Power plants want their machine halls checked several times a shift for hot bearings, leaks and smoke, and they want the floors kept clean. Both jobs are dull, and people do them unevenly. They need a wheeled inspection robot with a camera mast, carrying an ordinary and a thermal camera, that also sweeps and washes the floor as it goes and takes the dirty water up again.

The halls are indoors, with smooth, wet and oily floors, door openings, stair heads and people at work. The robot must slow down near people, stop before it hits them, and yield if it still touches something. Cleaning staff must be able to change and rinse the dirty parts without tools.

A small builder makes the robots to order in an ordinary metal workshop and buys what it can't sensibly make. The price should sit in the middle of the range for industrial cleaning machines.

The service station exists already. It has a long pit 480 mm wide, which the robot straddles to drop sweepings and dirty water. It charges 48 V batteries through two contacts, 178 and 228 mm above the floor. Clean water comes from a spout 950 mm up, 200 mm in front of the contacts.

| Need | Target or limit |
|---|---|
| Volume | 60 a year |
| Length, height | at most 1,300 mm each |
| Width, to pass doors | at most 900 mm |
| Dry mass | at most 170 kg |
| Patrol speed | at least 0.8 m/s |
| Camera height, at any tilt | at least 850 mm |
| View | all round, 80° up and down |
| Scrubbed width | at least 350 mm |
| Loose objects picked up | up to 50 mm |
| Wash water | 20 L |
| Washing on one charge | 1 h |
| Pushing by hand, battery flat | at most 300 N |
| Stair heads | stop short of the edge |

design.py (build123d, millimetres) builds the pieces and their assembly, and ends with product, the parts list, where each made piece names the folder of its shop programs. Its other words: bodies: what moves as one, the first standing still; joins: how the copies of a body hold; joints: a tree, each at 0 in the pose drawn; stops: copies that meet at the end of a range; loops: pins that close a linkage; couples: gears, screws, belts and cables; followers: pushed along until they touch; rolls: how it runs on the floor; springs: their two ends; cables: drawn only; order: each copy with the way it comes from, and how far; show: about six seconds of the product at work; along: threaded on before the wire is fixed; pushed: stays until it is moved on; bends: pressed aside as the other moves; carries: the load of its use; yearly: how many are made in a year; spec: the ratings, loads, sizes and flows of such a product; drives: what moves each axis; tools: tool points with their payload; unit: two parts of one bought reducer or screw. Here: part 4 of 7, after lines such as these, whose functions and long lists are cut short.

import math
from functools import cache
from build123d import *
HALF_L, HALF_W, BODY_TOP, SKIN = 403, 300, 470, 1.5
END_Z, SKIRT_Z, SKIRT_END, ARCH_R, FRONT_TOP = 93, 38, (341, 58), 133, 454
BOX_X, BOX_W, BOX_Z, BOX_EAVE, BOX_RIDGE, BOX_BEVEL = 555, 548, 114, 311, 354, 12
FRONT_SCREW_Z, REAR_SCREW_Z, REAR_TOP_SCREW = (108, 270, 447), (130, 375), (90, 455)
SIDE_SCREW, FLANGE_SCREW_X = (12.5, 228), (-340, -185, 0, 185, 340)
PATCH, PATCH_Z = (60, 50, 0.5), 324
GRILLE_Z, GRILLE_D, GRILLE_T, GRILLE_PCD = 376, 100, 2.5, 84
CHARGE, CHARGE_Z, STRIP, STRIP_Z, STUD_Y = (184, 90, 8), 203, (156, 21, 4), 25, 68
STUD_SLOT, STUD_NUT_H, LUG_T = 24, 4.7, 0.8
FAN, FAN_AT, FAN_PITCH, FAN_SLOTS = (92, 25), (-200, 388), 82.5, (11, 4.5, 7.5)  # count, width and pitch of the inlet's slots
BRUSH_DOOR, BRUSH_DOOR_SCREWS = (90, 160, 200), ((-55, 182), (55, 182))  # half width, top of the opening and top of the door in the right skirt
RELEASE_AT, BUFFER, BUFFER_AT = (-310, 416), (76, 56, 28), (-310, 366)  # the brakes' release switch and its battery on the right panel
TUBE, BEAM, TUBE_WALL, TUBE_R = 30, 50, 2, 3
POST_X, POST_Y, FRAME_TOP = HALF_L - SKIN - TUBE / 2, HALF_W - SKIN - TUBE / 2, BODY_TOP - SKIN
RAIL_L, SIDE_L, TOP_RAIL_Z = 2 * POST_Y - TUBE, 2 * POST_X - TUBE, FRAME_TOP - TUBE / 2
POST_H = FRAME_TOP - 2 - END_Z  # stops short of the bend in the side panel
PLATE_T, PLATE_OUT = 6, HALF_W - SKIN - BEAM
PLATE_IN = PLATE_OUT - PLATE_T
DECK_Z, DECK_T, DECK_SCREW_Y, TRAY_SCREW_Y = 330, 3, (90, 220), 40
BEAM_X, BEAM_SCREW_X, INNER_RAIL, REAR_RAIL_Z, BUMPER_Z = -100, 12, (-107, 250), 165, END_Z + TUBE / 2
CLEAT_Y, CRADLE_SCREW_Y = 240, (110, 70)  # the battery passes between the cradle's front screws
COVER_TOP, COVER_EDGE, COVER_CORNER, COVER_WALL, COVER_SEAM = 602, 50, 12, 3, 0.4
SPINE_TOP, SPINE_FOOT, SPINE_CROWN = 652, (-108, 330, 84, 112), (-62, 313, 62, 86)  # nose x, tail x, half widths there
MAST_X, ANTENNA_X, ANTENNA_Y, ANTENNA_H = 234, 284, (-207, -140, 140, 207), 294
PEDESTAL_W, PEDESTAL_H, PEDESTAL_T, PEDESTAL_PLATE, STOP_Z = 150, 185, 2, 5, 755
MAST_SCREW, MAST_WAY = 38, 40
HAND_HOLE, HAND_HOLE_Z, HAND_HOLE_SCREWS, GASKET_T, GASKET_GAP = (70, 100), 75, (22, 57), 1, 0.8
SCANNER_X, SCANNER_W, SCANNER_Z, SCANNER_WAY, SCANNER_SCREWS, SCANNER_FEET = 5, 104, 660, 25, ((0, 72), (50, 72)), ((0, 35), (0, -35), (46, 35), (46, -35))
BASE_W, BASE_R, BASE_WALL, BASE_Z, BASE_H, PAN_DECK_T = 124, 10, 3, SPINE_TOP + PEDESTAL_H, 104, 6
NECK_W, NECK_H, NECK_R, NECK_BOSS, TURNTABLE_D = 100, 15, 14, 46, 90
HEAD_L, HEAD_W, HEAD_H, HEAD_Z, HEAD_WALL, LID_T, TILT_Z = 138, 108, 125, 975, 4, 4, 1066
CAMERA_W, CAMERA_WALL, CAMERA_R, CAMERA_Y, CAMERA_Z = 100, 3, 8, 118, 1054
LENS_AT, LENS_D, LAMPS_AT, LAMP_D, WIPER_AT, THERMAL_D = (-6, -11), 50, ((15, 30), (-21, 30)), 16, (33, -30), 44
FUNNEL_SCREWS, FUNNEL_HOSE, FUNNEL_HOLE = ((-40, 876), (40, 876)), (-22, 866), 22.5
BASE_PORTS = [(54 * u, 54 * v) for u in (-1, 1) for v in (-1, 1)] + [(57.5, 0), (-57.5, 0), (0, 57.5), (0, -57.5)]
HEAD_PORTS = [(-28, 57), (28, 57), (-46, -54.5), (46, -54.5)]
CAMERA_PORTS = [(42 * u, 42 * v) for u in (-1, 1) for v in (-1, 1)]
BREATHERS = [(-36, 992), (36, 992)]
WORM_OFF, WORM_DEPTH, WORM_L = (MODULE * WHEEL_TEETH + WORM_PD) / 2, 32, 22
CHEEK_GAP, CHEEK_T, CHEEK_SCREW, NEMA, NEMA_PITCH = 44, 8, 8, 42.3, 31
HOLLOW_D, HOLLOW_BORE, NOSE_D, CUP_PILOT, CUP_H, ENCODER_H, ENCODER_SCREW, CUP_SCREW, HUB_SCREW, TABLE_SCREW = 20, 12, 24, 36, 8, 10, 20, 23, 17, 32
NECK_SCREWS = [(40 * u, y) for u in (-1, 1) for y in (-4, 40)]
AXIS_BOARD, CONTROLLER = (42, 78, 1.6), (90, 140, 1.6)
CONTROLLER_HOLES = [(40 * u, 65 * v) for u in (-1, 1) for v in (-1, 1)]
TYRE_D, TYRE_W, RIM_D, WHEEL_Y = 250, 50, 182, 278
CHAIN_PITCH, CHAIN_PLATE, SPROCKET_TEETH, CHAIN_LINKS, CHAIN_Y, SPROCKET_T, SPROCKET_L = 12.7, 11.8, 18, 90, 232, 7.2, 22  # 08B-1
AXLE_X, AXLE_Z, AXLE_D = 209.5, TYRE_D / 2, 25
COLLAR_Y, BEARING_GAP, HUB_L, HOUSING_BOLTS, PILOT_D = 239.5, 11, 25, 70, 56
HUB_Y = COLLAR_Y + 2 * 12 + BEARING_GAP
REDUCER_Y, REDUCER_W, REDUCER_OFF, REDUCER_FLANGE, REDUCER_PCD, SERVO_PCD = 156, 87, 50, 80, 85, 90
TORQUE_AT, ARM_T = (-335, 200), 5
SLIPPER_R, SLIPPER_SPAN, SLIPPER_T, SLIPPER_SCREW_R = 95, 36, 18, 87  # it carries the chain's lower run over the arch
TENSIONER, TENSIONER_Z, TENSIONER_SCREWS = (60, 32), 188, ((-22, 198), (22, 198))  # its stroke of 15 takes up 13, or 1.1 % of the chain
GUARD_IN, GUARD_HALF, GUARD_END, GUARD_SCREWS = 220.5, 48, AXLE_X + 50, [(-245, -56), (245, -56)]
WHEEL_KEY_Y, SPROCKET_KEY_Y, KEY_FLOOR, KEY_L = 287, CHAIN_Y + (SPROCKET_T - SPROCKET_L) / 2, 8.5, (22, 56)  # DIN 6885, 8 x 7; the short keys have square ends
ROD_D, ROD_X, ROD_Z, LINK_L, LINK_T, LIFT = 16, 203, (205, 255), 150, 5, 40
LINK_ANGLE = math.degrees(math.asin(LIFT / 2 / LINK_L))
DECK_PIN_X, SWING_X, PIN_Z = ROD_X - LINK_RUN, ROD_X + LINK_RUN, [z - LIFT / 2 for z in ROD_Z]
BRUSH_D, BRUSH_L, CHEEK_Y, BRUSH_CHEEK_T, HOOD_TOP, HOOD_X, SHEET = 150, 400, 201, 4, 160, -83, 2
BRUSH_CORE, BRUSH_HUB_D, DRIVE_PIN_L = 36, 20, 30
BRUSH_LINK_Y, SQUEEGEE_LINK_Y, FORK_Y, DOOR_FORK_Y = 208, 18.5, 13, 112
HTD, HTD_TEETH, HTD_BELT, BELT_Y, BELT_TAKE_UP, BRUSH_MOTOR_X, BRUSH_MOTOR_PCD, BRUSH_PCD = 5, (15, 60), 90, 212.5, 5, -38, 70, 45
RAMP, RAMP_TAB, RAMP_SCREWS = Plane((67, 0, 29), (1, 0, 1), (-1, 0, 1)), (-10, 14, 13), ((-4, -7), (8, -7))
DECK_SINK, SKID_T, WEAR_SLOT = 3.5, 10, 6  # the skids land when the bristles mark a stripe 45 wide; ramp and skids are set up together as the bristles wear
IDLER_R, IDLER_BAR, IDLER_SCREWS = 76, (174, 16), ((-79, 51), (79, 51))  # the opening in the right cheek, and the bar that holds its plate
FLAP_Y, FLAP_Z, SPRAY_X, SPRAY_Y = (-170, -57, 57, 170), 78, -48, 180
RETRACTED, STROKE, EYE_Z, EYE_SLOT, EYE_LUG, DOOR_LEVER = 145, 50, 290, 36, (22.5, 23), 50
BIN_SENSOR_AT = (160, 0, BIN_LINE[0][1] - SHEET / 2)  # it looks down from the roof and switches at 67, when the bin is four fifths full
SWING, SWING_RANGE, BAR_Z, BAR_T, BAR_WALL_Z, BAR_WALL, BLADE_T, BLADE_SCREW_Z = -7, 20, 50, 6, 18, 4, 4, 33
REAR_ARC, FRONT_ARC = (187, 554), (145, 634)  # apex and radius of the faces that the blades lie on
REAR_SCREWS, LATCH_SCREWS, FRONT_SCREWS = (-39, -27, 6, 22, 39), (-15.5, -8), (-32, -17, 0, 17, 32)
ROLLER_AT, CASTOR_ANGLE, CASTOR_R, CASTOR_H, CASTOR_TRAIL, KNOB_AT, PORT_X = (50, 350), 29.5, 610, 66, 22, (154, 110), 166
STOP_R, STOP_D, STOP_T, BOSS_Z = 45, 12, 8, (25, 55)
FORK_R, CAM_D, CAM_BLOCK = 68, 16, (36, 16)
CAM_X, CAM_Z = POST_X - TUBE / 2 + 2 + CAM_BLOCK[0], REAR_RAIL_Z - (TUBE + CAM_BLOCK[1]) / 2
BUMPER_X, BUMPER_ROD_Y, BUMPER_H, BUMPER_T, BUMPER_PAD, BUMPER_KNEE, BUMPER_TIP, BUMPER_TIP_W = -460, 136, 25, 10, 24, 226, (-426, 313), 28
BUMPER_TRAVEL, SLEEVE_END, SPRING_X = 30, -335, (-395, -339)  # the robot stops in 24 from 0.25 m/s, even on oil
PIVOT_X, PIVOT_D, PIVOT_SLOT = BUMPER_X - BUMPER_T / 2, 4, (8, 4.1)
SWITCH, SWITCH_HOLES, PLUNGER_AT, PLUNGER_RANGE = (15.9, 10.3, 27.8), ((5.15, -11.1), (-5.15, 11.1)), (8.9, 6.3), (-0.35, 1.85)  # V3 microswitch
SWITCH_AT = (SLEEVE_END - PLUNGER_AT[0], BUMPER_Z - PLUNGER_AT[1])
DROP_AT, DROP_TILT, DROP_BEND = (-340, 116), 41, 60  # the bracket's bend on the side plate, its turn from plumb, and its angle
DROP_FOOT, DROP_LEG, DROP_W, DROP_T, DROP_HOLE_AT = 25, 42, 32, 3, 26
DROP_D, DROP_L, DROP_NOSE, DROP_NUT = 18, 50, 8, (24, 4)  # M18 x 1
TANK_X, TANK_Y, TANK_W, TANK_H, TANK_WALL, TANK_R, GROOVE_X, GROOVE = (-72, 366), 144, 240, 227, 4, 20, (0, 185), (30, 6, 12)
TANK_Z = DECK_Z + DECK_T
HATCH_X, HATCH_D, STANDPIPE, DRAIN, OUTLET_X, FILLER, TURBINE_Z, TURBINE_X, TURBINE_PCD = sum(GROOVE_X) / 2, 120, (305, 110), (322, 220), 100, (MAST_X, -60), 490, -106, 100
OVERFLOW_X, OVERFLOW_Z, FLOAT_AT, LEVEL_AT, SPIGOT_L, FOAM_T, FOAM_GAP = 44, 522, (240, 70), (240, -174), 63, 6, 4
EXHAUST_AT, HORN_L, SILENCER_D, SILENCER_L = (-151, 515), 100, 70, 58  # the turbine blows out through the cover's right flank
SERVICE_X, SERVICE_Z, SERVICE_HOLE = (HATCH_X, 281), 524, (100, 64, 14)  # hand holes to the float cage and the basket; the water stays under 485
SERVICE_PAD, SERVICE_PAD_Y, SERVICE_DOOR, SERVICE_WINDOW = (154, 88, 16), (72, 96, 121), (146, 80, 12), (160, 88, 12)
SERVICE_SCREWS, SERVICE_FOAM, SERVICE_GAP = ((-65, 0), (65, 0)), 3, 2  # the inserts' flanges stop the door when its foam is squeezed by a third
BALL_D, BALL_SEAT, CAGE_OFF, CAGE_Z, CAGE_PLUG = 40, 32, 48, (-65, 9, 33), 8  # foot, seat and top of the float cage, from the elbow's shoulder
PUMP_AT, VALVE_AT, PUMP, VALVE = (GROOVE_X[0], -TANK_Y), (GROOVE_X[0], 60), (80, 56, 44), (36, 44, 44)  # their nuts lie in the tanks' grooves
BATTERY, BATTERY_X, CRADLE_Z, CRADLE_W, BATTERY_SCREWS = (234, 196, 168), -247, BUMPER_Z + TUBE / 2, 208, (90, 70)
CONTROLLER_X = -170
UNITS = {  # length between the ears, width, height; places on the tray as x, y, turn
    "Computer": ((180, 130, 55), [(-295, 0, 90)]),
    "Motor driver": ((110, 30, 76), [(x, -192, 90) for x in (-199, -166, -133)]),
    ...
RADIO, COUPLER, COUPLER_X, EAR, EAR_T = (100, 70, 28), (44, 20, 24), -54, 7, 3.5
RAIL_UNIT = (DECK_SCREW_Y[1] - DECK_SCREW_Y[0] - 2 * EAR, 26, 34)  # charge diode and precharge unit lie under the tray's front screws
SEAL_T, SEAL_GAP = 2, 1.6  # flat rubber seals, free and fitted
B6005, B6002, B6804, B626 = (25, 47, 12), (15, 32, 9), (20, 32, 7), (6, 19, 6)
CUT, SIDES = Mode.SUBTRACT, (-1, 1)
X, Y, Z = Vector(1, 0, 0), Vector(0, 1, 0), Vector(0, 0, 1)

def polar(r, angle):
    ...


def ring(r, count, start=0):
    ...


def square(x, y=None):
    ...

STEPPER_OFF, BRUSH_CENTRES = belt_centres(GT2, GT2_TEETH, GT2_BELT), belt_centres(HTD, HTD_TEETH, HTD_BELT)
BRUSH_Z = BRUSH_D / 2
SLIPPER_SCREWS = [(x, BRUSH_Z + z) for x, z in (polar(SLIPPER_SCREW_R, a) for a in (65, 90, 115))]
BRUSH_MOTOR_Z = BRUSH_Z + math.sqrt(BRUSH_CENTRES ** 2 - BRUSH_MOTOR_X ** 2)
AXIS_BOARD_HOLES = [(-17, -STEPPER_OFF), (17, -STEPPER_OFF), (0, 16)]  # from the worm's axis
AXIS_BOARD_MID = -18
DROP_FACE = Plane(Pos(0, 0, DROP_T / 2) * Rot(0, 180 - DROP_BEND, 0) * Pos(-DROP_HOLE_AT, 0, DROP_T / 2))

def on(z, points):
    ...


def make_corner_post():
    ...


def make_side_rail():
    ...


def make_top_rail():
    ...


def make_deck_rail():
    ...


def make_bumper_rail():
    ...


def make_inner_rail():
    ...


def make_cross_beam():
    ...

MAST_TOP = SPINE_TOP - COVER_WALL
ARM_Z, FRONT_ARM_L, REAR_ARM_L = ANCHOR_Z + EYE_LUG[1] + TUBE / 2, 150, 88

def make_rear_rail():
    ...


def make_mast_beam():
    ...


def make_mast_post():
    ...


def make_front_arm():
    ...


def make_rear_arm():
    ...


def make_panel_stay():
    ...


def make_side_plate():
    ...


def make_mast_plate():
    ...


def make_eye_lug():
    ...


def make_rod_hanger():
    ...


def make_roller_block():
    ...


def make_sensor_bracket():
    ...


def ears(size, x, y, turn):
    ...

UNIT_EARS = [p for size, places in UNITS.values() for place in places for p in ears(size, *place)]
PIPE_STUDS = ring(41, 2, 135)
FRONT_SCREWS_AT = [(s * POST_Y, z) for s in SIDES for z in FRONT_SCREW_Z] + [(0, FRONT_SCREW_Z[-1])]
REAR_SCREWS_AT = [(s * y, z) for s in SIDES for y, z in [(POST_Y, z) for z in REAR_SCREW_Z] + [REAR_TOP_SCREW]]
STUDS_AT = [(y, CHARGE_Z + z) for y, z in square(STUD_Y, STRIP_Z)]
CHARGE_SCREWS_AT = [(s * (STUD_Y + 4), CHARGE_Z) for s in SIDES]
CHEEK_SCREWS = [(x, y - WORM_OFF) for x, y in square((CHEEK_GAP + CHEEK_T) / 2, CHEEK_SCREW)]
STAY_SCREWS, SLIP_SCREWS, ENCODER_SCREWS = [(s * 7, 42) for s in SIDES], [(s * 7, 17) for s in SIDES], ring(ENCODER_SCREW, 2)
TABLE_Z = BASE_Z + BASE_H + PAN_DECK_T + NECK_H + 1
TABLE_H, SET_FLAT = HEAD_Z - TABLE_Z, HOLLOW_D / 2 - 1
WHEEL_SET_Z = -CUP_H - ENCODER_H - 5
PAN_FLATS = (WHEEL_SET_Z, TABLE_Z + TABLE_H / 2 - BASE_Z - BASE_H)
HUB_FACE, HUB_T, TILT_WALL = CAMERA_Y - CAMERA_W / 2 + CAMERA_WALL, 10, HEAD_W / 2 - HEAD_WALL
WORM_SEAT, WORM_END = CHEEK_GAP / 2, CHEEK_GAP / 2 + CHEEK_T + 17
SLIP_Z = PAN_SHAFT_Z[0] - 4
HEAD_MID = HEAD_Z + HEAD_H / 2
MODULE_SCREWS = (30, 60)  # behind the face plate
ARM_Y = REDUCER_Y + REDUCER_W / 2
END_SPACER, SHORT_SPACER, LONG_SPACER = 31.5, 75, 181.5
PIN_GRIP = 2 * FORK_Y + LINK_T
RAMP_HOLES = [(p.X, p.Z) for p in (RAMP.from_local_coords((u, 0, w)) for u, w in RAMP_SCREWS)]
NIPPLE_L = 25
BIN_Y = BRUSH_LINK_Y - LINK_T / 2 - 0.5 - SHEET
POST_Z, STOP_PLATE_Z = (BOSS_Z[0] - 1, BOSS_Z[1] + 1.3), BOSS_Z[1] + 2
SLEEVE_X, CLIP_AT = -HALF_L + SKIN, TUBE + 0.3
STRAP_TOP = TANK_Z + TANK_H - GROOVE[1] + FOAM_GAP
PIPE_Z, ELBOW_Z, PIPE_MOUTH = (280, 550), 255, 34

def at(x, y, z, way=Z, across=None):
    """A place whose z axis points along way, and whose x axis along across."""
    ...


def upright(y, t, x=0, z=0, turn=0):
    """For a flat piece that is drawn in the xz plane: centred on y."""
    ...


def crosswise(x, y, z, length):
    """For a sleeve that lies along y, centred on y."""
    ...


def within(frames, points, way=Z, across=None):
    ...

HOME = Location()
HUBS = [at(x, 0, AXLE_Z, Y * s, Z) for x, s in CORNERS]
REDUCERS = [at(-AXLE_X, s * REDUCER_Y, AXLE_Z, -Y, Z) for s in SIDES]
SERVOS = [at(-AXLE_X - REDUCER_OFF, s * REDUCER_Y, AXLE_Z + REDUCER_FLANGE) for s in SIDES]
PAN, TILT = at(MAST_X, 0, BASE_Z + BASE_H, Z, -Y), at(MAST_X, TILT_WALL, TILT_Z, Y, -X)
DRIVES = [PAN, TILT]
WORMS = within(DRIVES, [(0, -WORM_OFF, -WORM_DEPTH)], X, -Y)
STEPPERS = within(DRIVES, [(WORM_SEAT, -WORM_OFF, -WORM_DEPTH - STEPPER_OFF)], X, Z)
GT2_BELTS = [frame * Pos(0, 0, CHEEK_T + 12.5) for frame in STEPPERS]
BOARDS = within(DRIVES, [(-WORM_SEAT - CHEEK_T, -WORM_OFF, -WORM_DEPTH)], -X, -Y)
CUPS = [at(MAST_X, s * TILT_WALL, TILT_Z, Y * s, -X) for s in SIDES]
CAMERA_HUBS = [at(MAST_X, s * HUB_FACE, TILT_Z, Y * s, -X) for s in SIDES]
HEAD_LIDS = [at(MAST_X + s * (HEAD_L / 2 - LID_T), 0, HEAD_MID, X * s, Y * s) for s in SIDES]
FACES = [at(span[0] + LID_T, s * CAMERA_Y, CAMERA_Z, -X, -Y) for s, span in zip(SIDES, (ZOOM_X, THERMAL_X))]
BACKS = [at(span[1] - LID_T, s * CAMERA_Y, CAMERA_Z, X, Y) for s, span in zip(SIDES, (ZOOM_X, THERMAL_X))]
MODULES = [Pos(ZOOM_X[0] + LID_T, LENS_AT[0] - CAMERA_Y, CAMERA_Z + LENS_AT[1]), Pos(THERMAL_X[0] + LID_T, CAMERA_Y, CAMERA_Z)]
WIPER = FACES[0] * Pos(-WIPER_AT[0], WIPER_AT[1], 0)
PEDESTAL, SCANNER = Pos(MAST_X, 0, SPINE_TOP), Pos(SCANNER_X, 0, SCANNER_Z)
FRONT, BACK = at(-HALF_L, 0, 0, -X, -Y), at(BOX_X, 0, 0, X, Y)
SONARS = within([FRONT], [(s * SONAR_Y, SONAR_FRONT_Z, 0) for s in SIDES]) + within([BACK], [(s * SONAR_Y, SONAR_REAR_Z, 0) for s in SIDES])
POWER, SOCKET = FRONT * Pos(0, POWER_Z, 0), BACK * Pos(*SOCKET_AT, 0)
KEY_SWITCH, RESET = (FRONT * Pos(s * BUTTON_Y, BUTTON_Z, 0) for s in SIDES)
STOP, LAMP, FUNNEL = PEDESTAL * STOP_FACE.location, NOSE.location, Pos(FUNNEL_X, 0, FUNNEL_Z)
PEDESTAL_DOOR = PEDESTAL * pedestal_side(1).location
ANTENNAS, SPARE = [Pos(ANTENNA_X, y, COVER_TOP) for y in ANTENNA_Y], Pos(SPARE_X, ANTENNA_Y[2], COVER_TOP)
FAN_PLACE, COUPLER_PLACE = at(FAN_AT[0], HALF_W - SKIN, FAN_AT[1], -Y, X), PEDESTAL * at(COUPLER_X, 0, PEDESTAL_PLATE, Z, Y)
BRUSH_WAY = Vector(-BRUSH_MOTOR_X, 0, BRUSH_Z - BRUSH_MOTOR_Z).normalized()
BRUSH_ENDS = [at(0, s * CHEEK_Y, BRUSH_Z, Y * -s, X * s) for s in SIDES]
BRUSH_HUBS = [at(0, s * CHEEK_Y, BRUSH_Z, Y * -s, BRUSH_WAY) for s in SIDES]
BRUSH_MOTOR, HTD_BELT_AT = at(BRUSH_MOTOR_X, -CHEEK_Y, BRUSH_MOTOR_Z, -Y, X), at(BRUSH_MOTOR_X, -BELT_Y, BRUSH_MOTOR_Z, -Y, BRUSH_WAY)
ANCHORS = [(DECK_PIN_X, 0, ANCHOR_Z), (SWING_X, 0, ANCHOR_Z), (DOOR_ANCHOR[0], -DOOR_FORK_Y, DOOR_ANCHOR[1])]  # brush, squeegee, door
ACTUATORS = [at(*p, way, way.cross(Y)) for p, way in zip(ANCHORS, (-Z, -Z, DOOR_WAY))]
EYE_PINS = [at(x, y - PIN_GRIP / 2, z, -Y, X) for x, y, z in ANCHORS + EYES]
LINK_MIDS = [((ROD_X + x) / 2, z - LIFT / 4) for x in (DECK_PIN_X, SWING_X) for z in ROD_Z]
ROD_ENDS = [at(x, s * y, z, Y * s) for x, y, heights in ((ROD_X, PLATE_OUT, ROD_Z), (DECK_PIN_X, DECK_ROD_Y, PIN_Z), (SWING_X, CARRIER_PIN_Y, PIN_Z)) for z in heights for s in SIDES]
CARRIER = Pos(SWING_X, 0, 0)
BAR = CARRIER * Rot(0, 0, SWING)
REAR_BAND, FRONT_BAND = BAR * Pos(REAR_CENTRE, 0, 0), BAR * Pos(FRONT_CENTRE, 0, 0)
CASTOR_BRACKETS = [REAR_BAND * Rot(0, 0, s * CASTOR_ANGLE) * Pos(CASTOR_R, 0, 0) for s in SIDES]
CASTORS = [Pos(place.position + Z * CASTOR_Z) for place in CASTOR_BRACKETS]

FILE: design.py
ROLLERS = within([BAR], [(ROLLER_AT[0], s * ROLLER_AT[1], BAR_Z) for s in SIDES])
CAM = at(CAM_X, 0, CAM_Z, X, Y)
RODS = [at(0, s * BUMPER_ROD_Y, BUMPER_Z, X, Y * -s) for s in SIDES]
TANK_TOP = TANK_Z + TANK_H
SMALL_PORTS = [at(OUTLET_X, -TANK_Y, TANK_Z, -Z, X), at(*FLOAT_AT, TANK_TOP), at(*LEVEL_AT, TANK_TOP)]
SERVICE = [at(x, TANK_Y + SERVICE_PAD_Y[2], SERVICE_Z, Y, X) for x in SERVICE_X]
INTAKE = at(TURBINE_X + SPIGOT_L + 5, TANK_Y, TURBINE_Z, -X, Z)
CAGE = Pos(INTAKE.position + (X + Z) * (PIPE_Z[0] - ELBOW_Z))
BALL_REST, BALL_SHUT = CAGE_Z[0] + CAGE_PLUG + BALL_D / 2, CAGE_Z[1] - math.sqrt(BALL_D ** 2 - BALL_SEAT ** 2) / 2
GUARDS = [at(0, 0, AXLE_Z, Y * s, X * -s) for s in SIDES]
PORT = BAR * Pos(PORT_X, 0, BAR_Z)
HOSE_WAY = Vector(PORT.position.X - STANDPIPE[0], PORT.position.Y - STANDPIPE[1]).normalized()
TURBINE = at(TURBINE_X, TANK_Y, TURBINE_Z, X, Y)
ELBOW = at(*STANDPIPE, PIPE_Z[0], Z, HOSE_WAY)
CUFFS = [PORT * Pos(0, 0, 15) * Rot(0, 0, 180), ELBOW * at(PIPE_Z[0] - ELBOW_Z, 0, ELBOW_Z - PIPE_Z[0], X, -Z)]
SWITCHES = [Pos(SWITCH_AT[0], s * (CRADLE_W + SWITCH[1]) / 2, SWITCH_AT[1]) for s in SIDES]
DROP_BRACKETS = [Pos(DROP_AT[0], s * PLATE_IN, DROP_AT[1]) * Rot(0, DROP_TILT, 0) * at(0, 0, 0, Y * -s, -Z) for s in SIDES]
DROPS = [place * DROP_FACE.location for place in DROP_BRACKETS]
BIN_SENSOR = at(*BIN_SENSOR_AT, -Z, X)
CLEATS = [at(s * POST_X, u * CLEAT_Y, FRAME_TOP, Z, X * s) for s in SIDES for u in SIDES]
UNIT_PLACES = {name: [Pos(x, y, TANK_Z) * Rot(0, 0, turn) for x, y, turn in places] for name, (size, places) in UNITS.items()}
RADIO_AT = UNIT_PLACES["Computer"][0] * Pos(0, 0, UNITS["Computer"][0][2])
PUMP_PLACE, VALVE_PLACE = at(*PUMP_AT, DECK_Z, -Z, Y), at(*VALVE_AT, DECK_Z, -Z, Y)
CONTROLLER_AT = Pos(CONTROLLER_X, 0, TANK_Z)
CRADLE_SEATS = {"Bumper rail-1": [Pos(-POST_X, s * CRADLE_SCREW_Y[0], CRADLE_Z) for s in SIDES], "Inner rail-1": [at(INNER_RAIL[0] - TUBE / 2, s * CRADLE_SCREW_Y[1], INNER_RAIL[1], -X) for s in SIDES]}
RAIL_UNITS = [at(-POST_X, s * sum(DECK_SCREW_Y) / 2, TANK_Z, Z, Y) for s in SIDES]
RELEASE, BUFFER_PLACE = at(RELEASE_AT[0], HALF_W, RELEASE_AT[1], Y), at(BUFFER_AT[0], HALF_W - SKIN, BUFFER_AT[1], -Y, X)
LUGS = [BACK * at(s * STUD_Y, CHARGE_Z - s * STRIP_Z, -STUD_NUT_H, -Z, X * -s) for s in SIDES]  # upper strip, lower strip
STANDOFFS = within(BOARDS, on(0, AXIS_BOARD_HOLES)) + within([CONTROLLER_AT], on(0, CONTROLLER_HOLES))
NUTS = {  # nuts set in thin walls, by the copy that carries them
    "Large rivet nut": {
        **{f"Deck rail-{k}": [Pos(u * POST_X, s * y, DECK_Z) for s in SIDES for y in DECK_SCREW_Y] for k, u in enumerate(SIDES, 1)},
        "Cross beam-1": [Pos(BEAM_X + x, s * y, DECK_Z) for s in SIDES for x, y in [(-BEAM_SCREW_X, TRAY_SCREW_Y)] + [(BEAM_SCREW_X, y) for y in DECK_SCREW_Y]],
        **CRADLE_SEATS,
    },
    "Small rivet nut": {
        **{f"Corner post-{k}": [at(u * (HALF_L - SKIN), s * POST_Y, z, X * u) for z in (FRONT_SCREW_Z if u < 0 else REAR_SCREW_Z)] for k, (u, s) in enumerate(square(1), 1)},
        "Top rail-1": [at(SKIN - HALF_L, 0, FRONT_SCREW_Z[-1], -X)],
        "Top rail-2": [at(HALF_L - SKIN, s * REAR_TOP_SCREW[0], REAR_TOP_SCREW[1], X) for s in SIDES],
        **{f"Side rail-{k}": [Pos(x, s * POST_Y, FRAME_TOP) for x in FLANGE_SCREW_X] for k, s in enumerate(SIDES, 1)},
        **{f"Panel stay-{k}": [at(u * SIDE_SCREW[0], s * (HALF_W - SKIN), SIDE_SCREW[1], Y * s) for u in SIDES] for k, s in enumerate(SIDES, 1)},
    },
    "Small clinch nut": {
        "Electronics tray-1": [at(CONTROLLER_X + x, y, DECK_Z, -Z) for x, y in CONTROLLER_HOLES],
        "Front panel-1": within([FRONT * Pos(0, GRILLE_Z, 0)], on(-SKIN, ring(GRILLE_PCD / 2, 4)), -Z),
    },
    "Clinch nut": {
        "Electronics tray-1": [at(x, y, DECK_Z, -Z) for x, y in UNIT_EARS],
        "Left deck-1": [Pos(x, y, TANK_Z) for x, y in ears(PUMP, *PUMP_AT, 90)],
        "Right deck-1": [Pos(x, y, TANK_Z) for x, y in ears(VALVE, *VALVE_AT, 90)],
        **{half: within([PEDESTAL_DOOR], on(-PEDESTAL_T, square(*HAND_HOLE_SCREWS)[k:k + 2]), -Z) for half, k in (("Pedestal front-1", 0), ("Pedestal rear-1", 2))},
    },
    "Large clinch nut": {
        **{f"Cover cleat-{k}": [place * Pos(0, 0, DECK_T)] for k, place in enumerate(CLEATS, 1)},
        "Right panel-1": [at(x, HALF_W - SKIN, z, -Y) for x, z in BRUSH_DOOR_SCREWS],
    },
    "Clinch stud": {"Right deck-1": [Pos(STANDPIPE[0] + x, STANDPIPE[1] + y, TANK_Z) for x, y in PIPE_STUDS]},
    "Stainless clinch nut": {
        "Brush hood-1": [at(HOOD_X + SHEET, y, FLAP_Z, X) for y in FLAP_Y],
        "Ramp-1": [at(x, s * (CHEEK_Y - SHEET), z, Y * -s) for s in SIDES for x, z in RAMP_HOLES],
    },
}


def along(frames, *heights):
    return [frame * Pos(0, 0, z) for frame in frames for z in heights]


def radial(frame, r, angles, z, way=1):
    return [frame * at(*polar(r, a), z, Vector(polar(way, a))) for a in angles]


HEAD_BEARINGS = along([PAN], -B6804[2], PAN_DECK_T + NECK_H - 4 - B6804[2]) + along(CUPS, -B6804[2])
GASKET_AT = -(GASKET_T + GASKET_GAP) / 2
AT = {
    # frame
    "Side plate": [upright(s * (PLATE_OUT - PLATE_T / 2), PLATE_T) for s in SIDES],
    "Corner post": [Pos(x, y, END_Z + POST_H / 2) for x, y in square(POST_X, POST_Y)],
    "Side rail": [Pos(0, s * POST_Y, TOP_RAIL_Z) for s in SIDES],
    "Top rail": [Pos(s * POST_X, 0, TOP_RAIL_Z) for s in SIDES],
    "Deck rail": [Pos(s * POST_X, 0, DECK_Z - TUBE / 2) for s in SIDES],
    "Bumper rail": [Pos(-POST_X, 0, BUMPER_Z)],
    "Rear rail": [Pos(POST_X, 0, REAR_RAIL_Z)],
    "Inner rail": [Pos(INNER_RAIL[0], 0, INNER_RAIL[1])],
    "Cross beam": [Pos(BEAM_X, 0, DECK_Z - TUBE / 2)],
    "Mast beam": [Pos(MAST_X, 0, DECK_Z - TUBE / 2)],
    "Mast post": [at(MAST_X, 0, (DECK_Z + MAST_TOP - PLATE_T) / 2, -Y, X)],
    "Front arm": [Pos(MAST_X - BEAM / 2 - FRONT_ARM_L / 2, 0, ARM_Z) * Rot(0, 0, 90)],
    "Rear arm": [Pos(MAST_X + BEAM / 2 + REAR_ARM_L / 2, 0, ARM_Z) * Rot(0, 0, 90)],
    "Mast plate": [Pos(MAST_X, 0, MAST_TOP - PLATE_T)],
    "Panel stay": [at(0, s * (PLATE_OUT + BEAM / 2), SIDE_SCREW[1], Z, X * s) for s in SIDES],
    "Eye lug": [at(x, y + s * FORK_Y + way * LINK_T / 2, z, Y * -way, X * way) for (x, y, z), way in zip(ANCHORS, (1, -1, 1)) for s in SIDES],
    "Rod hanger": [upright(0, PLATE_T)],
    "Roller block": [CAM],
    "Sensor bracket": DROP_BRACKETS,
    **{name: [place for places in carriers.values() for place in places] for name, carriers in NUTS.items()},
    "Battery cradle": [HOME],
    "Cradle screw": along([seat for seats in CRADLE_SEATS.values() for seat in seats], SHEET),
    "Electronics tray": [Pos(0, 0, DECK_Z)],
    "Left deck": [Pos(0, 0, DECK_Z)],
    "Right deck": [Pos(0, 0, DECK_Z)],
    "Deck screw": [Pos(POST_X, s * y, TANK_Z) for s in SIDES for y in DECK_SCREW_Y] + [Pos(BEAM_X - BEAM_SCREW_X, s * TRAY_SCREW_Y, TANK_Z) for s in SIDES]
    + [Pos(BEAM_X + BEAM_SCREW_X, -y, TANK_Z) for y in DECK_SCREW_Y],
    "Turbine foot screw": [Pos(BEAM_X + BEAM_SCREW_X, y, TANK_Z + DECK_T) for y in DECK_SCREW_Y],
    # running gear
    "Axle housing": along(HUBS, COLLAR_Y),
    "Housing bolt": within(HUBS, on(PLATE_OUT + 10, square(HOUSING_BOLTS / 2))),
    "Axle bearing outer": along(HUBS, COLLAR_Y, HUB_Y - B6005[2]),
    "Axle bearing inner": along(HUBS, COLLAR_Y, HUB_Y - B6005[2]),
    "Axle spacer": along(HUBS, COLLAR_Y + B6005[2]),
    "Circlip": along(HUBS, HUB_Y + 0.05),
    "Axle seal": along(HUBS, HUB_Y + 4),
    "Front axle": along(HUBS[:2], COLLAR_Y),
    "Rear axle": along(HUBS[2:], COLLAR_Y),
    "Short key": along(HUBS, SPROCKET_KEY_Y, WHEEL_KEY_Y),
    "Long key": along(HUBS[:2], REDUCER_Y),
    "Sprocket": along(HUBS, CHAIN_Y),
    "Sprocket screw": within(HUBS, [(KEY_FLOOR + 7 + 10, 0, CHAIN_Y - 12)], X),
    "Chain": [at(0, s * CHAIN_Y, AXLE_Z, -Y, X) for s in SIDES],
    "Chain slipper": [upright(s * (PLATE_IN - SLIPPER_T / 2), SLIPPER_T) for s in SIDES],
    "Slipper screw": [at(x, s * PLATE_OUT, z, Y * s) for s in SIDES for x, z in SLIPPER_SCREWS],
    "Tensioner case": [upright(s * (PLATE_IN - SLIPPER_T / 2), SLIPPER_T) for s in SIDES],
    "Tensioner shoe": [upright(s * (PLATE_IN - SLIPPER_T / 2), SLIPPER_T) for s in SIDES],
    "Tensioner screw": [at(x, s * PLATE_OUT, z, Y * s) for s in SIDES for x, z in TENSIONER_SCREWS],
    "Chain guard": GUARDS,
    "Guard screw": within(GUARDS, on(PLATE_IN - SKIN, GUARD_SCREWS), -Z),
    "Tyre": along(HUBS, WHEEL_Y),
    "Wheel rim": along(HUBS, WHEEL_Y),
    "Wheel centre": along(HUBS, WHEEL_Y),
    "Hub washer": along(HUBS, HUB_Y + HUB_L),
    "Hub screw": along(HUBS, HUB_Y + HUB_L + 3),
    "Reducer case": REDUCERS,
    "Reducer output": REDUCERS,
    "Reducer pinion": SERVOS,
    "Torque arm": [upright(s * (ARM_Y + ARM_T / 2), ARM_T, -AXLE_X, AXLE_Z) for s in SIDES],
    "Arm screw": within(HUBS[:2], on(ARM_Y + ARM_T, ring(REDUCER_PCD / 2, 4, 45))),
    "Torque sleeve": [at(TORQUE_AT[0], s * (ARM_Y + ARM_T), TORQUE_AT[1], Y * s) for s in SIDES],
    "Torque bolt": [at(TORQUE_AT[0], s * ARM_Y, TORQUE_AT[1], Y * -s) for s in SIDES],
    "Torque nut": [at(TORQUE_AT[0], s * PLATE_OUT, TORQUE_AT[1], Y * s) for s in SIDES],
    "Servo stator": SERVOS,
    "Servo rotor": SERVOS,
    "Servo brake": SERVOS,
    "Servo encoder": SERVOS,
    "Servo screw": within(SERVOS, on(8, ring(SERVO_PCD / 2, 4, 45))),
    # lifts
    "Cross rod": [at(ROD_X, 0, z, Y) for z in ROD_Z],
    "Deck rod": [at(DECK_PIN_X, 0, z, Y) for z in PIN_Z],
    "Carrier pin": [at(SWING_X, 0, z, Y) for z in PIN_Z],
    "Rod washer": ROD_ENDS,
    "Rod screw": along(ROD_ENDS, 1.5),
    "Link": [upright(s * y, LINK_T, x, z, turn) for (x, z), y, turn in zip(LINK_MIDS, [BRUSH_LINK_Y] * 2 + [SQUEEGEE_LINK_Y] * 2, [LINK_ANGLE] * 2 + [-LINK_ANGLE] * 2) for s in SIDES],
    "Long tie": [crosswise(x, 0, z, 2 * BRUSH_LINK_Y - LINK_T) for x, z in LINK_MIDS[:2]],
    "Short tie": [crosswise(x, 0, z, 2 * SQUEEGEE_LINK_Y - LINK_T) for x, z in LINK_MIDS[2:]],
    "End spacer": [crosswise(ROD_X, s * (PLATE_IN + BRUSH_LINK_Y + LINK_T / 2) / 2, z, END_SPACER) for z in ROD_Z for s in SIDES],
    "Short spacer": [crosswise(ROD_X, s * (DOOR_FORK_Y + u * (PIN_GRIP + SHORT_SPACER + 0.5) / 2), ROD_Z[0], SHORT_SPACER) for s in SIDES for u in SIDES],
    "Long spacer": [crosswise(ROD_X, s * DOOR_FORK_Y, ROD_Z[1], LONG_SPACER) for s in SIDES],
    "Lift lug": [upright(s * FORK_Y, LINK_T, x) for x in (DECK_PIN_X, SWING_X) for s in SIDES],
    "Actuator case": ACTUATORS,
    "Actuator rod": along(ACTUATORS[:2], RETRACTED + LIFT) + along(ACTUATORS[2:], RETRACTED + STROKE),
    "Eye pin": EYE_PINS,
    "Eye clip": along(EYE_PINS, -PIN_GRIP - 1.025),
    # brush deck and bin
    "Left cheek": [upright(-CHEEK_Y - BRUSH_CHEEK_T / 2, BRUSH_CHEEK_T)],
    "Right cheek": [upright(CHEEK_Y + BRUSH_CHEEK_T / 2, BRUSH_CHEEK_T)],
    "Idler plate": [upright(CHEEK_Y + BRUSH_CHEEK_T / 2, BRUSH_CHEEK_T)],
    "Idler bar": [upright(CHEEK_Y + 1.5 * BRUSH_CHEEK_T, BRUSH_CHEEK_T)],
    "Deck skid": [upright(s * (CHEEK_Y + BRUSH_CHEEK_T + SKID_T / 2), SKID_T) for s in SIDES],
    "Thumb screw": [at(x, y, z, Y) for y, points in ((CHEEK_Y + 2 * BRUSH_CHEEK_T, IDLER_SCREWS), (HALF_W + SKIN, BRUSH_DOOR_SCREWS)) for x, z in points] + within(SERVICE, on(SERVICE_GAP + SHEET, SERVICE_SCREWS)),
    "Brush hood": [HOME],
    "Ramp": [RAMP.location],
    "Ramp lip": along([RAMP.location], SHEET),
    "Ramp screw": [at(x, s * (CHEEK_Y + BRUSH_CHEEK_T + SKID_T), z, Y * s) for s in SIDES for x, z in RAMP_HOLES],
    "Spray bar": [Pos(SPRAY_X, 0, HOOD_TOP - SHEET - 6)],
    "Spray nipple": [Pos(SPRAY_X, SPRAY_Y, HOOD_TOP - SHEET)],
    "Spray elbow": [at(SPRAY_X, SPRAY_Y, HOOD_TOP - SHEET + NIPPLE_L, Z, Vector(VALVE_AT) - Vector(SPRAY_X, SPRAY_Y))],
    "Flap": [at(HOOD_X, 0, 0, -X, -Y)],
    "Flap strap": [at(HOOD_X - 3, 0, FLAP_Z, -X, -Y)],
    "Flap screw": [at(HOOD_X - 3 - SHEET, y, FLAP_Z, -X) for y in FLAP_Y],
    "Roller brush": [at(0, 0, BRUSH_Z, Y, BRUSH_WAY)],
    "Brush hub": BRUSH_HUBS,
    "Drive pin": within(BRUSH_HUBS, [(-DRIVE_PIN_L / 2, 0, 32)], X),
    "Brush housing": BRUSH_ENDS,
    "Brush bearing outer": BRUSH_ENDS,
    "Brush bearing inner": BRUSH_ENDS,
    "Brush screw": within(BRUSH_ENDS, on(-BRUSH_CHEEK_T, ring(BRUSH_PCD / 2, 3, 90)), -Z),
    "Brush stator": [BRUSH_MOTOR],
    "Brush rotor": [at(BRUSH_MOTOR_X, -CHEEK_Y, BRUSH_MOTOR_Z, -Y, -BRUSH_WAY)],
    "Brush motor screw": within([BRUSH_MOTOR], on(BRUSH_CHEEK_T, ring(BRUSH_MOTOR_PCD / 2, 4, 45))),
    "Motor pulley": [HTD_BELT_AT],
    "Brush pulley": [HTD_BELT_AT * Pos(BRUSH_CENTRES, 0, 0)],
    "Motor pulley screw": radial(HTD_BELT_AT, 4.5 + 4, [180], 0),
    "Brush pulley screw": radial(HTD_BELT_AT * Pos(BRUSH_CENTRES, 0, 0), 6.5 + 12, [0], 0),
    "Brush belt": [HTD_BELT_AT],
    "Bin side": [upright(s * (BIN_Y + SHEET / 2), SHEET) for s in SIDES],
    "Bin roof": [HOME],
    "Bin lip": along([RAMP.location], -SHEET),
    "Bin door": [HOME],
    "Door rib": [upright(s * DOOR_FORK_Y + u * FORK_Y, LINK_T) for s in SIDES for u in SIDES],
    "Door bush": [crosswise(ROD_X, s * DOOR_FORK_Y + u * FORK_Y, ROD_Z[0], LINK_T) for s in SIDES for u in SIDES],
    # squeegee
    "Swing post": [CARRIER],
    "Stop plate": along([CARRIER], STOP_PLATE_Z),
    "Stop pin": [CARRIER * Pos(STOP_R, 0, BAR_Z - 1)],
    "Swing bush": [CARRIER * at(0, 0, z, Z * s) for s, z in zip(SIDES, BOSS_Z)],
    "Swing washer": along([CARRIER], POST_Z[0] - 2),
    "Swing screw": [CARRIER * at(0, 0, POST_Z[0] - 2, -Z)],
    "Swing arm": along([BAR], BAR_Z),
    "Swing boss": [BAR],
    "Centring fork": [BAR * at(FORK_R - ARM_T / 2, 0, 0, X, Y)],
    "Centring roller": along([CAM], 0.2),
    "Star knob": within([BAR], [(KNOB_AT[0], s * KNOB_AT[1], BAR_Z + ARM_T) for s in SIDES]),
    "Squeegee plate": along([BAR], BAR_Z - BAR_T),
    "Suction port": [PORT],
    "Rear wall": [REAR_BAND],
    "Front wall": [FRONT_BAND],
    "Rear blade": [REAR_BAND],
    "Front blade": [FRONT_BAND],
    "Long strap": [REAR_BAND],
    "Short strap": [REAR_BAND],
    "Front strap": [FRONT_BAND],
    "Strap latch": [REAR_BAND],
    "Blade screw": radial(REAR_BAND, REAR_ARC[1] + BLADE_T + SKIN, REAR_SCREWS, BLADE_SCREW_Z) + radial(FRONT_BAND, FRONT_ARC[1] - BLADE_T - SKIN - 0.05, FRONT_SCREWS, BLADE_SCREW_Z, -1),  # the flat heads bridge the strap's hollow side
    "Latch screw": radial(REAR_BAND, REAR_ARC[1] + BLADE_T + SKIN + 2, LATCH_SCREWS, BLADE_SCREW_Z),
    "Castor bracket": CASTOR_BRACKETS,
    "Castor head": CASTORS,
    "Castor fork": CASTORS,
    "Castor wheel": within(CASTORS, [(CASTOR_TRAIL, 0, 25 - CASTOR_H)], Y),
    "Castor nut": along(CASTORS, 3),
    "Guide roller": ROLLERS,
    "Shoulder screw": ROLLERS + [CAM],
    # bumper
    "Bumper bar": [Pos(PIVOT_X, 0, BUMPER_Z)],
    "Bumper pad": [Pos(0, 0, BUMPER_Z - BUMPER_H / 2)],
    "Bumper rod": along(RODS, BUMPER_X),
    "Bumper pin": [Pos(PIVOT_X, s * BUMPER_ROD_Y, BUMPER_Z - 12) for s in SIDES],
    "Bumper sleeve": along(RODS, SLEEVE_X),
    "Sleeve clip": along(RODS, SLEEVE_X + CLIP_AT + 0.05),
    "Bumper spring": along(RODS, SPRING_X[0]),
    "Bumper flag": along(RODS, SLEEVE_END),
    "Flag nut": along(RODS, SLEEVE_END + SHEET),
    "Bumper switch": SWITCHES,
    "Switch plunger": SWITCHES,
    "Switch screw": [place * at(x, -s * (SWITCH[1] / 2 + SHEET), z, Y * -s) for s, place in zip(SIDES, SWITCHES) for x, z in SWITCH_HOLES],
    "Switch nut": [place * at(x, s * SWITCH[1] / 2, z, Y * s) for s, place in zip(SIDES, SWITCHES) for x, z in SWITCH_HOLES],
    # water
    "Clean tank": [Pos(0, -TANK_Y, TANK_Z + TANK_H / 2)],
    "Recovery tank": [Pos(0, TANK_Y, TANK_Z + TANK_H / 2)],
    "Hatch": [Pos(HATCH_X, s * TANK_Y, TANK_TOP) for s in SIDES],
    "Tank strap": [Pos(x, 0, 0) for x in GROOVE_X],
    "Strap pad": [Pos(x, s * TANK_Y, STRAP_TOP - FOAM_T) for x in GROOVE_X for s in SIDES],
    "Strap screw": [Pos(x, s * POST_Y, BODY_TOP + SHEET) for x in GROOVE_X for s in SIDES],
    "Small grommet": SMALL_PORTS,
    "Strainer": SMALL_PORTS[:1],
    "Float switch": SMALL_PORTS[1:2],
    "Level switch": SMALL_PORTS[2:],
    "Float cage": [CAGE],
    "Float ball": [CAGE * Pos(0, CAGE_OFF, BALL_REST)],
    "Cage plug": [CAGE * Pos(0, CAGE_OFF, CAGE_Z[0])],
    "Tank door": along(SERVICE, SERVICE_GAP),
    "Tank door seal": along(SERVICE, SERVICE_GAP - SERVICE_FOAM),
    "Tank insert": within(SERVICE, on(0, SERVICE_SCREWS)),
    "Debris basket": [Pos(SERVICE_X[1], STANDPIPE[1], SERVICE_Z)],
    "Hose grommet": [at(*FILLER, TANK_TOP), at(OVERFLOW_X, TANK_W / 2 - TANK_Y, OVERFLOW_Z, Y)],
    "Funnel grommet": [at(MAST_X + BASE_W / 2 + 3, *FUNNEL_HOSE, X)],
    "Mast grommet": within([PEDESTAL], [(0, s * MAST_WAY, PEDESTAL_PLATE) for s in SIDES]),
    "Silencer": [at(EXHAUST_AT[0], TANK_Y + HORN_L, EXHAUST_AT[1], Y)],
    "Cable grommet": [Pos(SCANNER_X + SCANNER_WAY, 0, SPINE_TOP + DECK_T)],
    "Large grommet": [at(*STANDPIPE, TANK_Z, -Z), at(TANK_X[0], TANK_Y, TURBINE_Z, -X)],
    "Standpipe": [at(*STANDPIPE, PIPE_Z[0], Z, Y)],
    "Standpipe cap": [Pos(*STANDPIPE, PIPE_Z[1])],
    "Standpipe flange": [Pos(*STANDPIPE, DECK_Z - DECK_T)],
    "Standpipe nut": within([Pos(*STANDPIPE, DECK_Z)], on(-DECK_T, PIPE_STUDS), -Z),
    "Suction elbow": [ELBOW, INTAKE],
    "Hose cuff": CUFFS,
    "Hose clip": along(CUFFS, 5) + along([ELBOW], 8),
    "Drain seal": [Pos(*DRAIN, TANK_Z - (SEAL_T + SEAL_GAP) / 2)],
    "Drain valve": [at(*DRAIN, TANK_Z - SEAL_GAP, -Z, X)],
    "Drain nut": [Pos(*DRAIN, TANK_Z + TANK_WALL)],
    "Turbine bracket": [HOME],
    "Turbine": [TURBINE],
    "Turbine screw": within([TURBINE], on(DECK_T, ring(TURBINE_PCD / 2, 4, 45))),
    "Pump": [PUMP_PLACE],
    "Water valve": [VALVE_PLACE],
    "Pump screw": within([PUMP_PLACE], on(EAR_T, ears(PUMP, 0, 0, 0))) + within([VALVE_PLACE], on(EAR_T, ears(VALVE, 0, 0, 0))),
    # electrics
    "Battery": [Pos(BATTERY_X, 0, CRADLE_Z + SHEET)],
    "Battery screw": [at(BATTERY_X + x, y, CRADLE_Z, -Z) for x, y in square(*BATTERY_SCREWS)],
    **UNIT_PLACES,
    "Radio": [RADIO_AT],
    "Charge diode": RAIL_UNITS[:1],
    "Precharge unit": RAIL_UNITS[1:],

    "Rail unit screw": within(RAIL_UNITS, on(EAR_T, ears(RAIL_UNIT, 0, 0, 0))),
    "Unit screw": [p for name, places in UNIT_PLACES.items() for p in within(places, on(EAR_T, ears(UNITS[name][0], 0, 0, 0)))] + within([RADIO_AT], on(EAR_T, ears(RADIO, 0, 0, 0))),
    "Controller board": along([CONTROLLER_AT], 6),
    "Axis board": within(BOARDS, [(0, AXIS_BOARD_MID, 6)]),
    "Standoff": STANDOFFS,
    "Board screw": along(STANDOFFS, 6 + AXIS_BOARD[2]),
    "Drop sensor": DROPS,
    "Bin sensor": [BIN_SENSOR],
    "Sensor nut": along(DROPS, -DROP_T - DROP_NUT[1], 0) + along([BIN_SENSOR], -SHEET - DROP_NUT[1], 0),
    # panels
    "Side panel": [Pos(0, -HALF_W, 0)],
    "Right panel": [at(0, HALF_W, 0, Z, -X)],
    "Fan": [FAN_PLACE],
    "Fan screw": within([FAN_PLACE], on(-SKIN, square(FAN_PITCH / 2)), -Z),
    "Fan nut": within([FAN_PLACE], on(FAN[1], square(FAN_PITCH / 2))),
    "Brush door": [upright(HALF_W + SKIN / 2, SKIN)],
    "Release switch": [RELEASE],
    "Brake buffer": [BUFFER_PLACE],
    "Buffer screw": within([BUFFER_PLACE], on(-SKIN, ears(BUFFER, 0, 0, 0)), -Z),
    "Buffer nut": within([BUFFER_PLACE], on(EAR_T, ears(BUFFER, 0, 0, 0))),
    "Side patch": [at(0, -HALF_W, PATCH_Z, -Y, X)],
    "Side screw": [at(u * SIDE_SCREW[0], s * HALF_W, SIDE_SCREW[1], Y * s) for s in SIDES for u in SIDES],
    "Flange screw": [Pos(x, s * POST_Y, BODY_TOP) for s in SIDES for x in FLANGE_SCREW_X if x not in GROOVE_X],
    "Front panel": along([FRONT], -SKIN),
    "Rear panel": [at(HALF_L - SKIN, 0, 0, X, Y)],
    "Panel screw": within([FRONT], on(0, FRONT_SCREWS_AT)) + [at(HALF_L, y, z, X) for y, z in REAR_SCREWS_AT],
    "Grille": [FRONT * Pos(0, GRILLE_Z, 0)],
    "Grille screw": within([FRONT * Pos(0, GRILLE_Z, 0)], on(GRILLE_T, ring(GRILLE_PCD / 2, 4))),
    "Speaker": [at(SKIN - HALF_L, 0, GRILLE_Z, X)],
    "Sonar": SONARS,
    "Power button": [POWER],
    "Key switch": [KEY_SWITCH],
    "Reset button": [RESET],
    "Charging socket": [SOCKET],
    "Sonar nut": SONARS,
    "Large nut": along(SONARS + [POWER, SOCKET], -SKIN - 5),
    "Small nut": along([KEY_SWITCH, RESET], -SKIN - 4) + along([LAMP], -COVER_WALL - 4) + along([STOP], -PEDESTAL_T - 4) + along([FUNNEL], -3 - 4) + along([RELEASE], -SKIN - 4),
    "Box hood": [HOME],
    "Box cheek": [upright(s * (BOX_W - SKIN) / 2, SKIN) for s in SIDES],
    "Charging plate": [BACK * Pos(0, CHARGE_Z, 0)],
    "Charging strip": within([BACK], [(0, CHARGE_Z + s * STRIP_Z, CHARGE[2]) for s in SIDES]),
    "Strip screw": within([BACK], on(CHARGE[2] + STRIP[2], STUDS_AT)),
    "Strip nut": within([BACK], on(0, STUDS_AT), -Z),
    "Ring lug": LUGS,
    "Lug washer": along(LUGS, LUG_T),
    "Lug nut": along(LUGS, LUG_T + 1),
    "Plate screw": within([BACK], on(CHARGE[2], CHARGE_SCREWS_AT)),
    "Plate nut": within([BACK], on(-SKIN, CHARGE_SCREWS_AT), -Z),
    # cover and mast
    "Cover": [HOME],
    "Cover cleat": CLEATS,
    "Cover spacer": within([PEDESTAL], on(-COVER_WALL, square(MAST_SCREW))),
    "Cleat screw": within(CLEATS, [(0, 0, -TUBE_WALL)], -Z),
    "Flat seal": along([LAMP, FUNNEL * Pos(0, 0, SKIN)], 0),
    "Status lamp": along([LAMP], SEAL_GAP),
    "Antenna base": ANTENNAS,
    "Antenna rod": ANTENNAS,
    "Antenna nut": along(ANTENNAS + [SPARE], -COVER_WALL - 4),
    "Antenna plug": along(ANTENNAS, -14),
    "Spare bulkhead": [SPARE],
    "Scanner bracket": [Pos(SCANNER_X, 0, SPINE_TOP)],
    "Bracket screw": [Pos(SCANNER_X + x, y, SPINE_TOP + DECK_T) for x, y in SCANNER_FEET],
    "Bracket nut": [at(SCANNER_X + x, y, MAST_TOP, -Z) for x, y in SCANNER_FEET],
    "Scanner body": [SCANNER],
    "Scanner hood": [SCANNER],
    "Scanner screw": [SCANNER * at(x, s * (SCANNER_W / 2 + DECK_T), z, Y * s) for s in SIDES for x, z in SCANNER_SCREWS],
    "Pedestal front": [PEDESTAL * Rot(0, 0, 180)],
    "Pedestal rear": [PEDESTAL],
    "Pedestal foot": [PEDESTAL],
    "Pedestal top": along([PEDESTAL], PEDESTAL_H - PEDESTAL_PLATE),
    "Pedestal screw": within([PEDESTAL], on(PEDESTAL_PLATE, square(MAST_SCREW))),
    "Mast coupler": [COUPLER_PLACE],
    "Coupler screw": within([COUPLER_PLACE], on(EAR_T, ears(COUPLER, 0, 0, 0))),
    "Pedestal door": [PEDESTAL_DOOR],
    "Door screw": within([PEDESTAL_DOOR], on(PEDESTAL_T, square(*HAND_HOLE_SCREWS))),
    "Stop button": [STOP],
    "Funnel bracket": [FUNNEL],
    "Funnel screw": [at(MAST_X + BASE_W / 2 + 3, y, z, X) for y, z in FUNNEL_SCREWS],
    "Funnel nut": [at(MAST_X + BASE_W / 2 - BASE_WALL, y, z, -X) for y, z in FUNNEL_SCREWS],
    "Funnel": [FUNNEL],
    "Funnel drain": along([FUNNEL], SKIN + SEAL_GAP),
    # pan and tilt: the first copy of a shared piece is the pan drive's
    "Pan base": [Pos(MAST_X, 0, BASE_Z)],
    "Base screw": within([PEDESTAL], on(PEDESTAL_H - PEDESTAL_PLATE, BASE_PORTS[:4]), -Z) + within([PAN], on(PAN_DECK_T, BASE_PORTS)),
    "Base gasket": along([PAN], GASKET_AT),
    "Pan deck": [PAN],
    "Neck": along([PAN], PAN_DECK_T),
    "Neck screw": within([PAN], on(0, NECK_SCREWS), -Z),
    "Pan spacer": [PAN],
    "Head bearing outer": HEAD_BEARINGS,
    "Head bearing inner": HEAD_BEARINGS,
    "Head seal": along([PAN], PAN_DECK_T + NECK_H - 4) + along(CUPS, 0),
    "Pan shaft": [PAN],
    "Turntable": [at(MAST_X, 0, TABLE_Z, Z, -Y)],
    "Table screw": [at(MAST_X + x, y, TABLE_Z, -Z) for x, y in ring(TABLE_SCREW, 4, 45)],
    "Table nut": [Pos(MAST_X + x, y, HEAD_Z + HEAD_WALL) for x, y in ring(TABLE_SCREW, 4, 45)],
    "Hub set screw": within([PAN], [(SET_FLAT + 10, 0, PAN_FLATS[1])], X) + within(CAMERA_HUBS, [(SET_FLAT + 10, 0, HUB_T / 2)], X),
    "Encoder case": along(DRIVES, -CUP_H - ENCODER_H),
    "Encoder disc": along(DRIVES, -CUP_H - ENCODER_H),
    "Encoder screw": within(DRIVES, on(-CUP_H - ENCODER_H, ENCODER_SCREWS), -Z),
    "Worm wheel": along(DRIVES, -WORM_DEPTH),
    "Wheel set screw": within(DRIVES, [(SET_FLAT + 6, 0, WHEEL_SET_Z)], X),
    "Worm": WORMS,
    "Worm bearing outer": along(WORMS, WORM_SEAT, -WORM_SEAT - B626[2]),
    "Worm bearing inner": along(WORMS, WORM_SEAT, -WORM_SEAT - B626[2]),
    "Worm cheek": [frame * at(s * (WORM_SEAT + CHEEK_T), -WORM_OFF, -WORM_DEPTH, X * -s, Y * -s) for frame in DRIVES for s in (1, -1)],
    "Cheek screw": within([PAN], on(PAN_DECK_T, CHEEK_SCREWS)) + within([TILT], on(HEAD_WALL, CHEEK_SCREWS)),
    "Stepper case": STEPPERS,
    "Stepper rotor": STEPPERS,
    "Stepper screw": within(STEPPERS, on(CHEEK_T, square(NEMA_PITCH / 2))),
    "Stepper pulley": GT2_BELTS,
    "Worm pulley": within(GT2_BELTS, [(STEPPER_OFF, 0, 0)], Z, X),
    "Pulley screw": within(GT2_BELTS, [(0, 2 + 5, -8), (STEPPER_OFF, 2.5 + 5, -8)], Y),
    "Head belt": GT2_BELTS,
    "Slip ring stator": along([PAN], SLIP_Z),
    "Slip ring rotor": along([PAN], SLIP_Z),
    "Slip ring stay": [PAN],
    "Stay screw": within([PAN], on(-SHEET, STAY_SCREWS), -Z),
    "Slip ring screw": within([PAN], on(SLIP_Z - SHEET, SLIP_SCREWS), -Z),
    "Head body": [Pos(MAST_X, 0, HEAD_MID)],
    "Head gasket": along(HEAD_LIDS, GASKET_AT),
    "Head lid": HEAD_LIDS,
    "Breather": [at(MAST_X + x, -HEAD_W / 2, z, -Y) for x, z in BREATHERS],
    "Bearing cup": CUPS,
    "Cup screw": within(CUPS, on(HEAD_WALL, ring(CUP_SCREW, 4, 45))),
    "Tilt shaft": [at(MAST_X, 0, TILT_Z, Y, -X)],
    "Camera hub": CAMERA_HUBS,
    "Camera hub screw": within(CAMERA_HUBS, on(-CAMERA_WALL, ring(HUB_SCREW, 4, 45)), -Z),
    "Zoom box": [Pos(MAST_X, -CAMERA_Y, CAMERA_Z)],
    "Thermal box": [Pos(MAST_X, CAMERA_Y, CAMERA_Z)],
    "Camera gasket": along(FACES + BACKS, GASKET_AT),
    "Zoom face": FACES[:1],
    "Thermal face": FACES[1:],
    "Camera back": BACKS,
    "Lid screw": within(HEAD_LIDS, on(LID_T, HEAD_PORTS)) + within(FACES + BACKS, on(LID_T, CAMERA_PORTS)),
    "Zoom module": MODULES[:1],
    "Thermal module": MODULES[1:],
    "Module screw": [at(place.position.X + x, place.position.Y, CAMERA_Z - CAMERA_W / 2, -Z) for place in MODULES for x in MODULE_SCREWS],
    "Zoom window": within(FACES[:1], [(-LENS_AT[0], LENS_AT[1], 0)]),
    "Thermal window": FACES[1:],
    "Camera lamp": within(FACES[:1], [(-y, z, 0) for y, z in LAMPS_AT]),
    "Wiper motor": [WIPER],
    "Wiper shaft": [WIPER],
    "Wiper arm": [WIPER],
    "Wiper blade": [WIPER],
    "Blanking plug": [at(MAST_X, s * (CAMERA_Y + CAMERA_W / 2), TILT_Z, Y * s) for s in SIDES],
}


if __name__ == "__main__":
    assembly = Compound(children=[
        *[place * make_side_plate() for place in AT["Side plate"]],  # Side plate
        *[place * make_corner_post() for place in AT["Corner post"]],  # Corner post
        *[place * make_side_rail() for place in AT["Side rail"]],  # Side rail
        *[place * make_top_rail() for place in AT["Top rail"]],  # Top rail
        *[place * make_deck_rail() for place in AT["Deck rail"]],  # Deck rail
        *[place * make_bumper_rail() for place in AT["Bumper rail"]],  # Bumper rail
        *[place * make_rear_rail() for place in AT["Rear rail"]],  # Rear rail
        *[place * make_inner_rail() for place in AT["Inner rail"]],  # Inner rail
        *[place * make_cross_beam() for place in AT["Cross beam"]],  # Cross beam
        *[place * make_mast_beam() for place in AT["Mast beam"]],  # Mast beam
        *[place * make_mast_post() for place in AT["Mast post"]],  # Mast post
        *[place * make_front_arm() for place in AT["Front arm"]],  # Front arm
        *[place * make_rear_arm() for place in AT["Rear arm"]],  # Rear arm
        *[place * make_mast_plate() for place in AT["Mast plate"]],  # Mast plate
        *[place * make_panel_stay() for place in AT["Panel stay"]],  # Panel stay
        *[place * make_eye_lug() for place in AT["Eye lug"]],  # Eye lug
        *[place * make_rod_hanger() for place in AT["Rod hanger"]],  # Rod hanger
        *[place * make_roller_block() for place in AT["Roller block"]],  # Roller block
        *[place * make_sensor_bracket() for place in AT["Sensor bracket"]],  # Sensor bracket
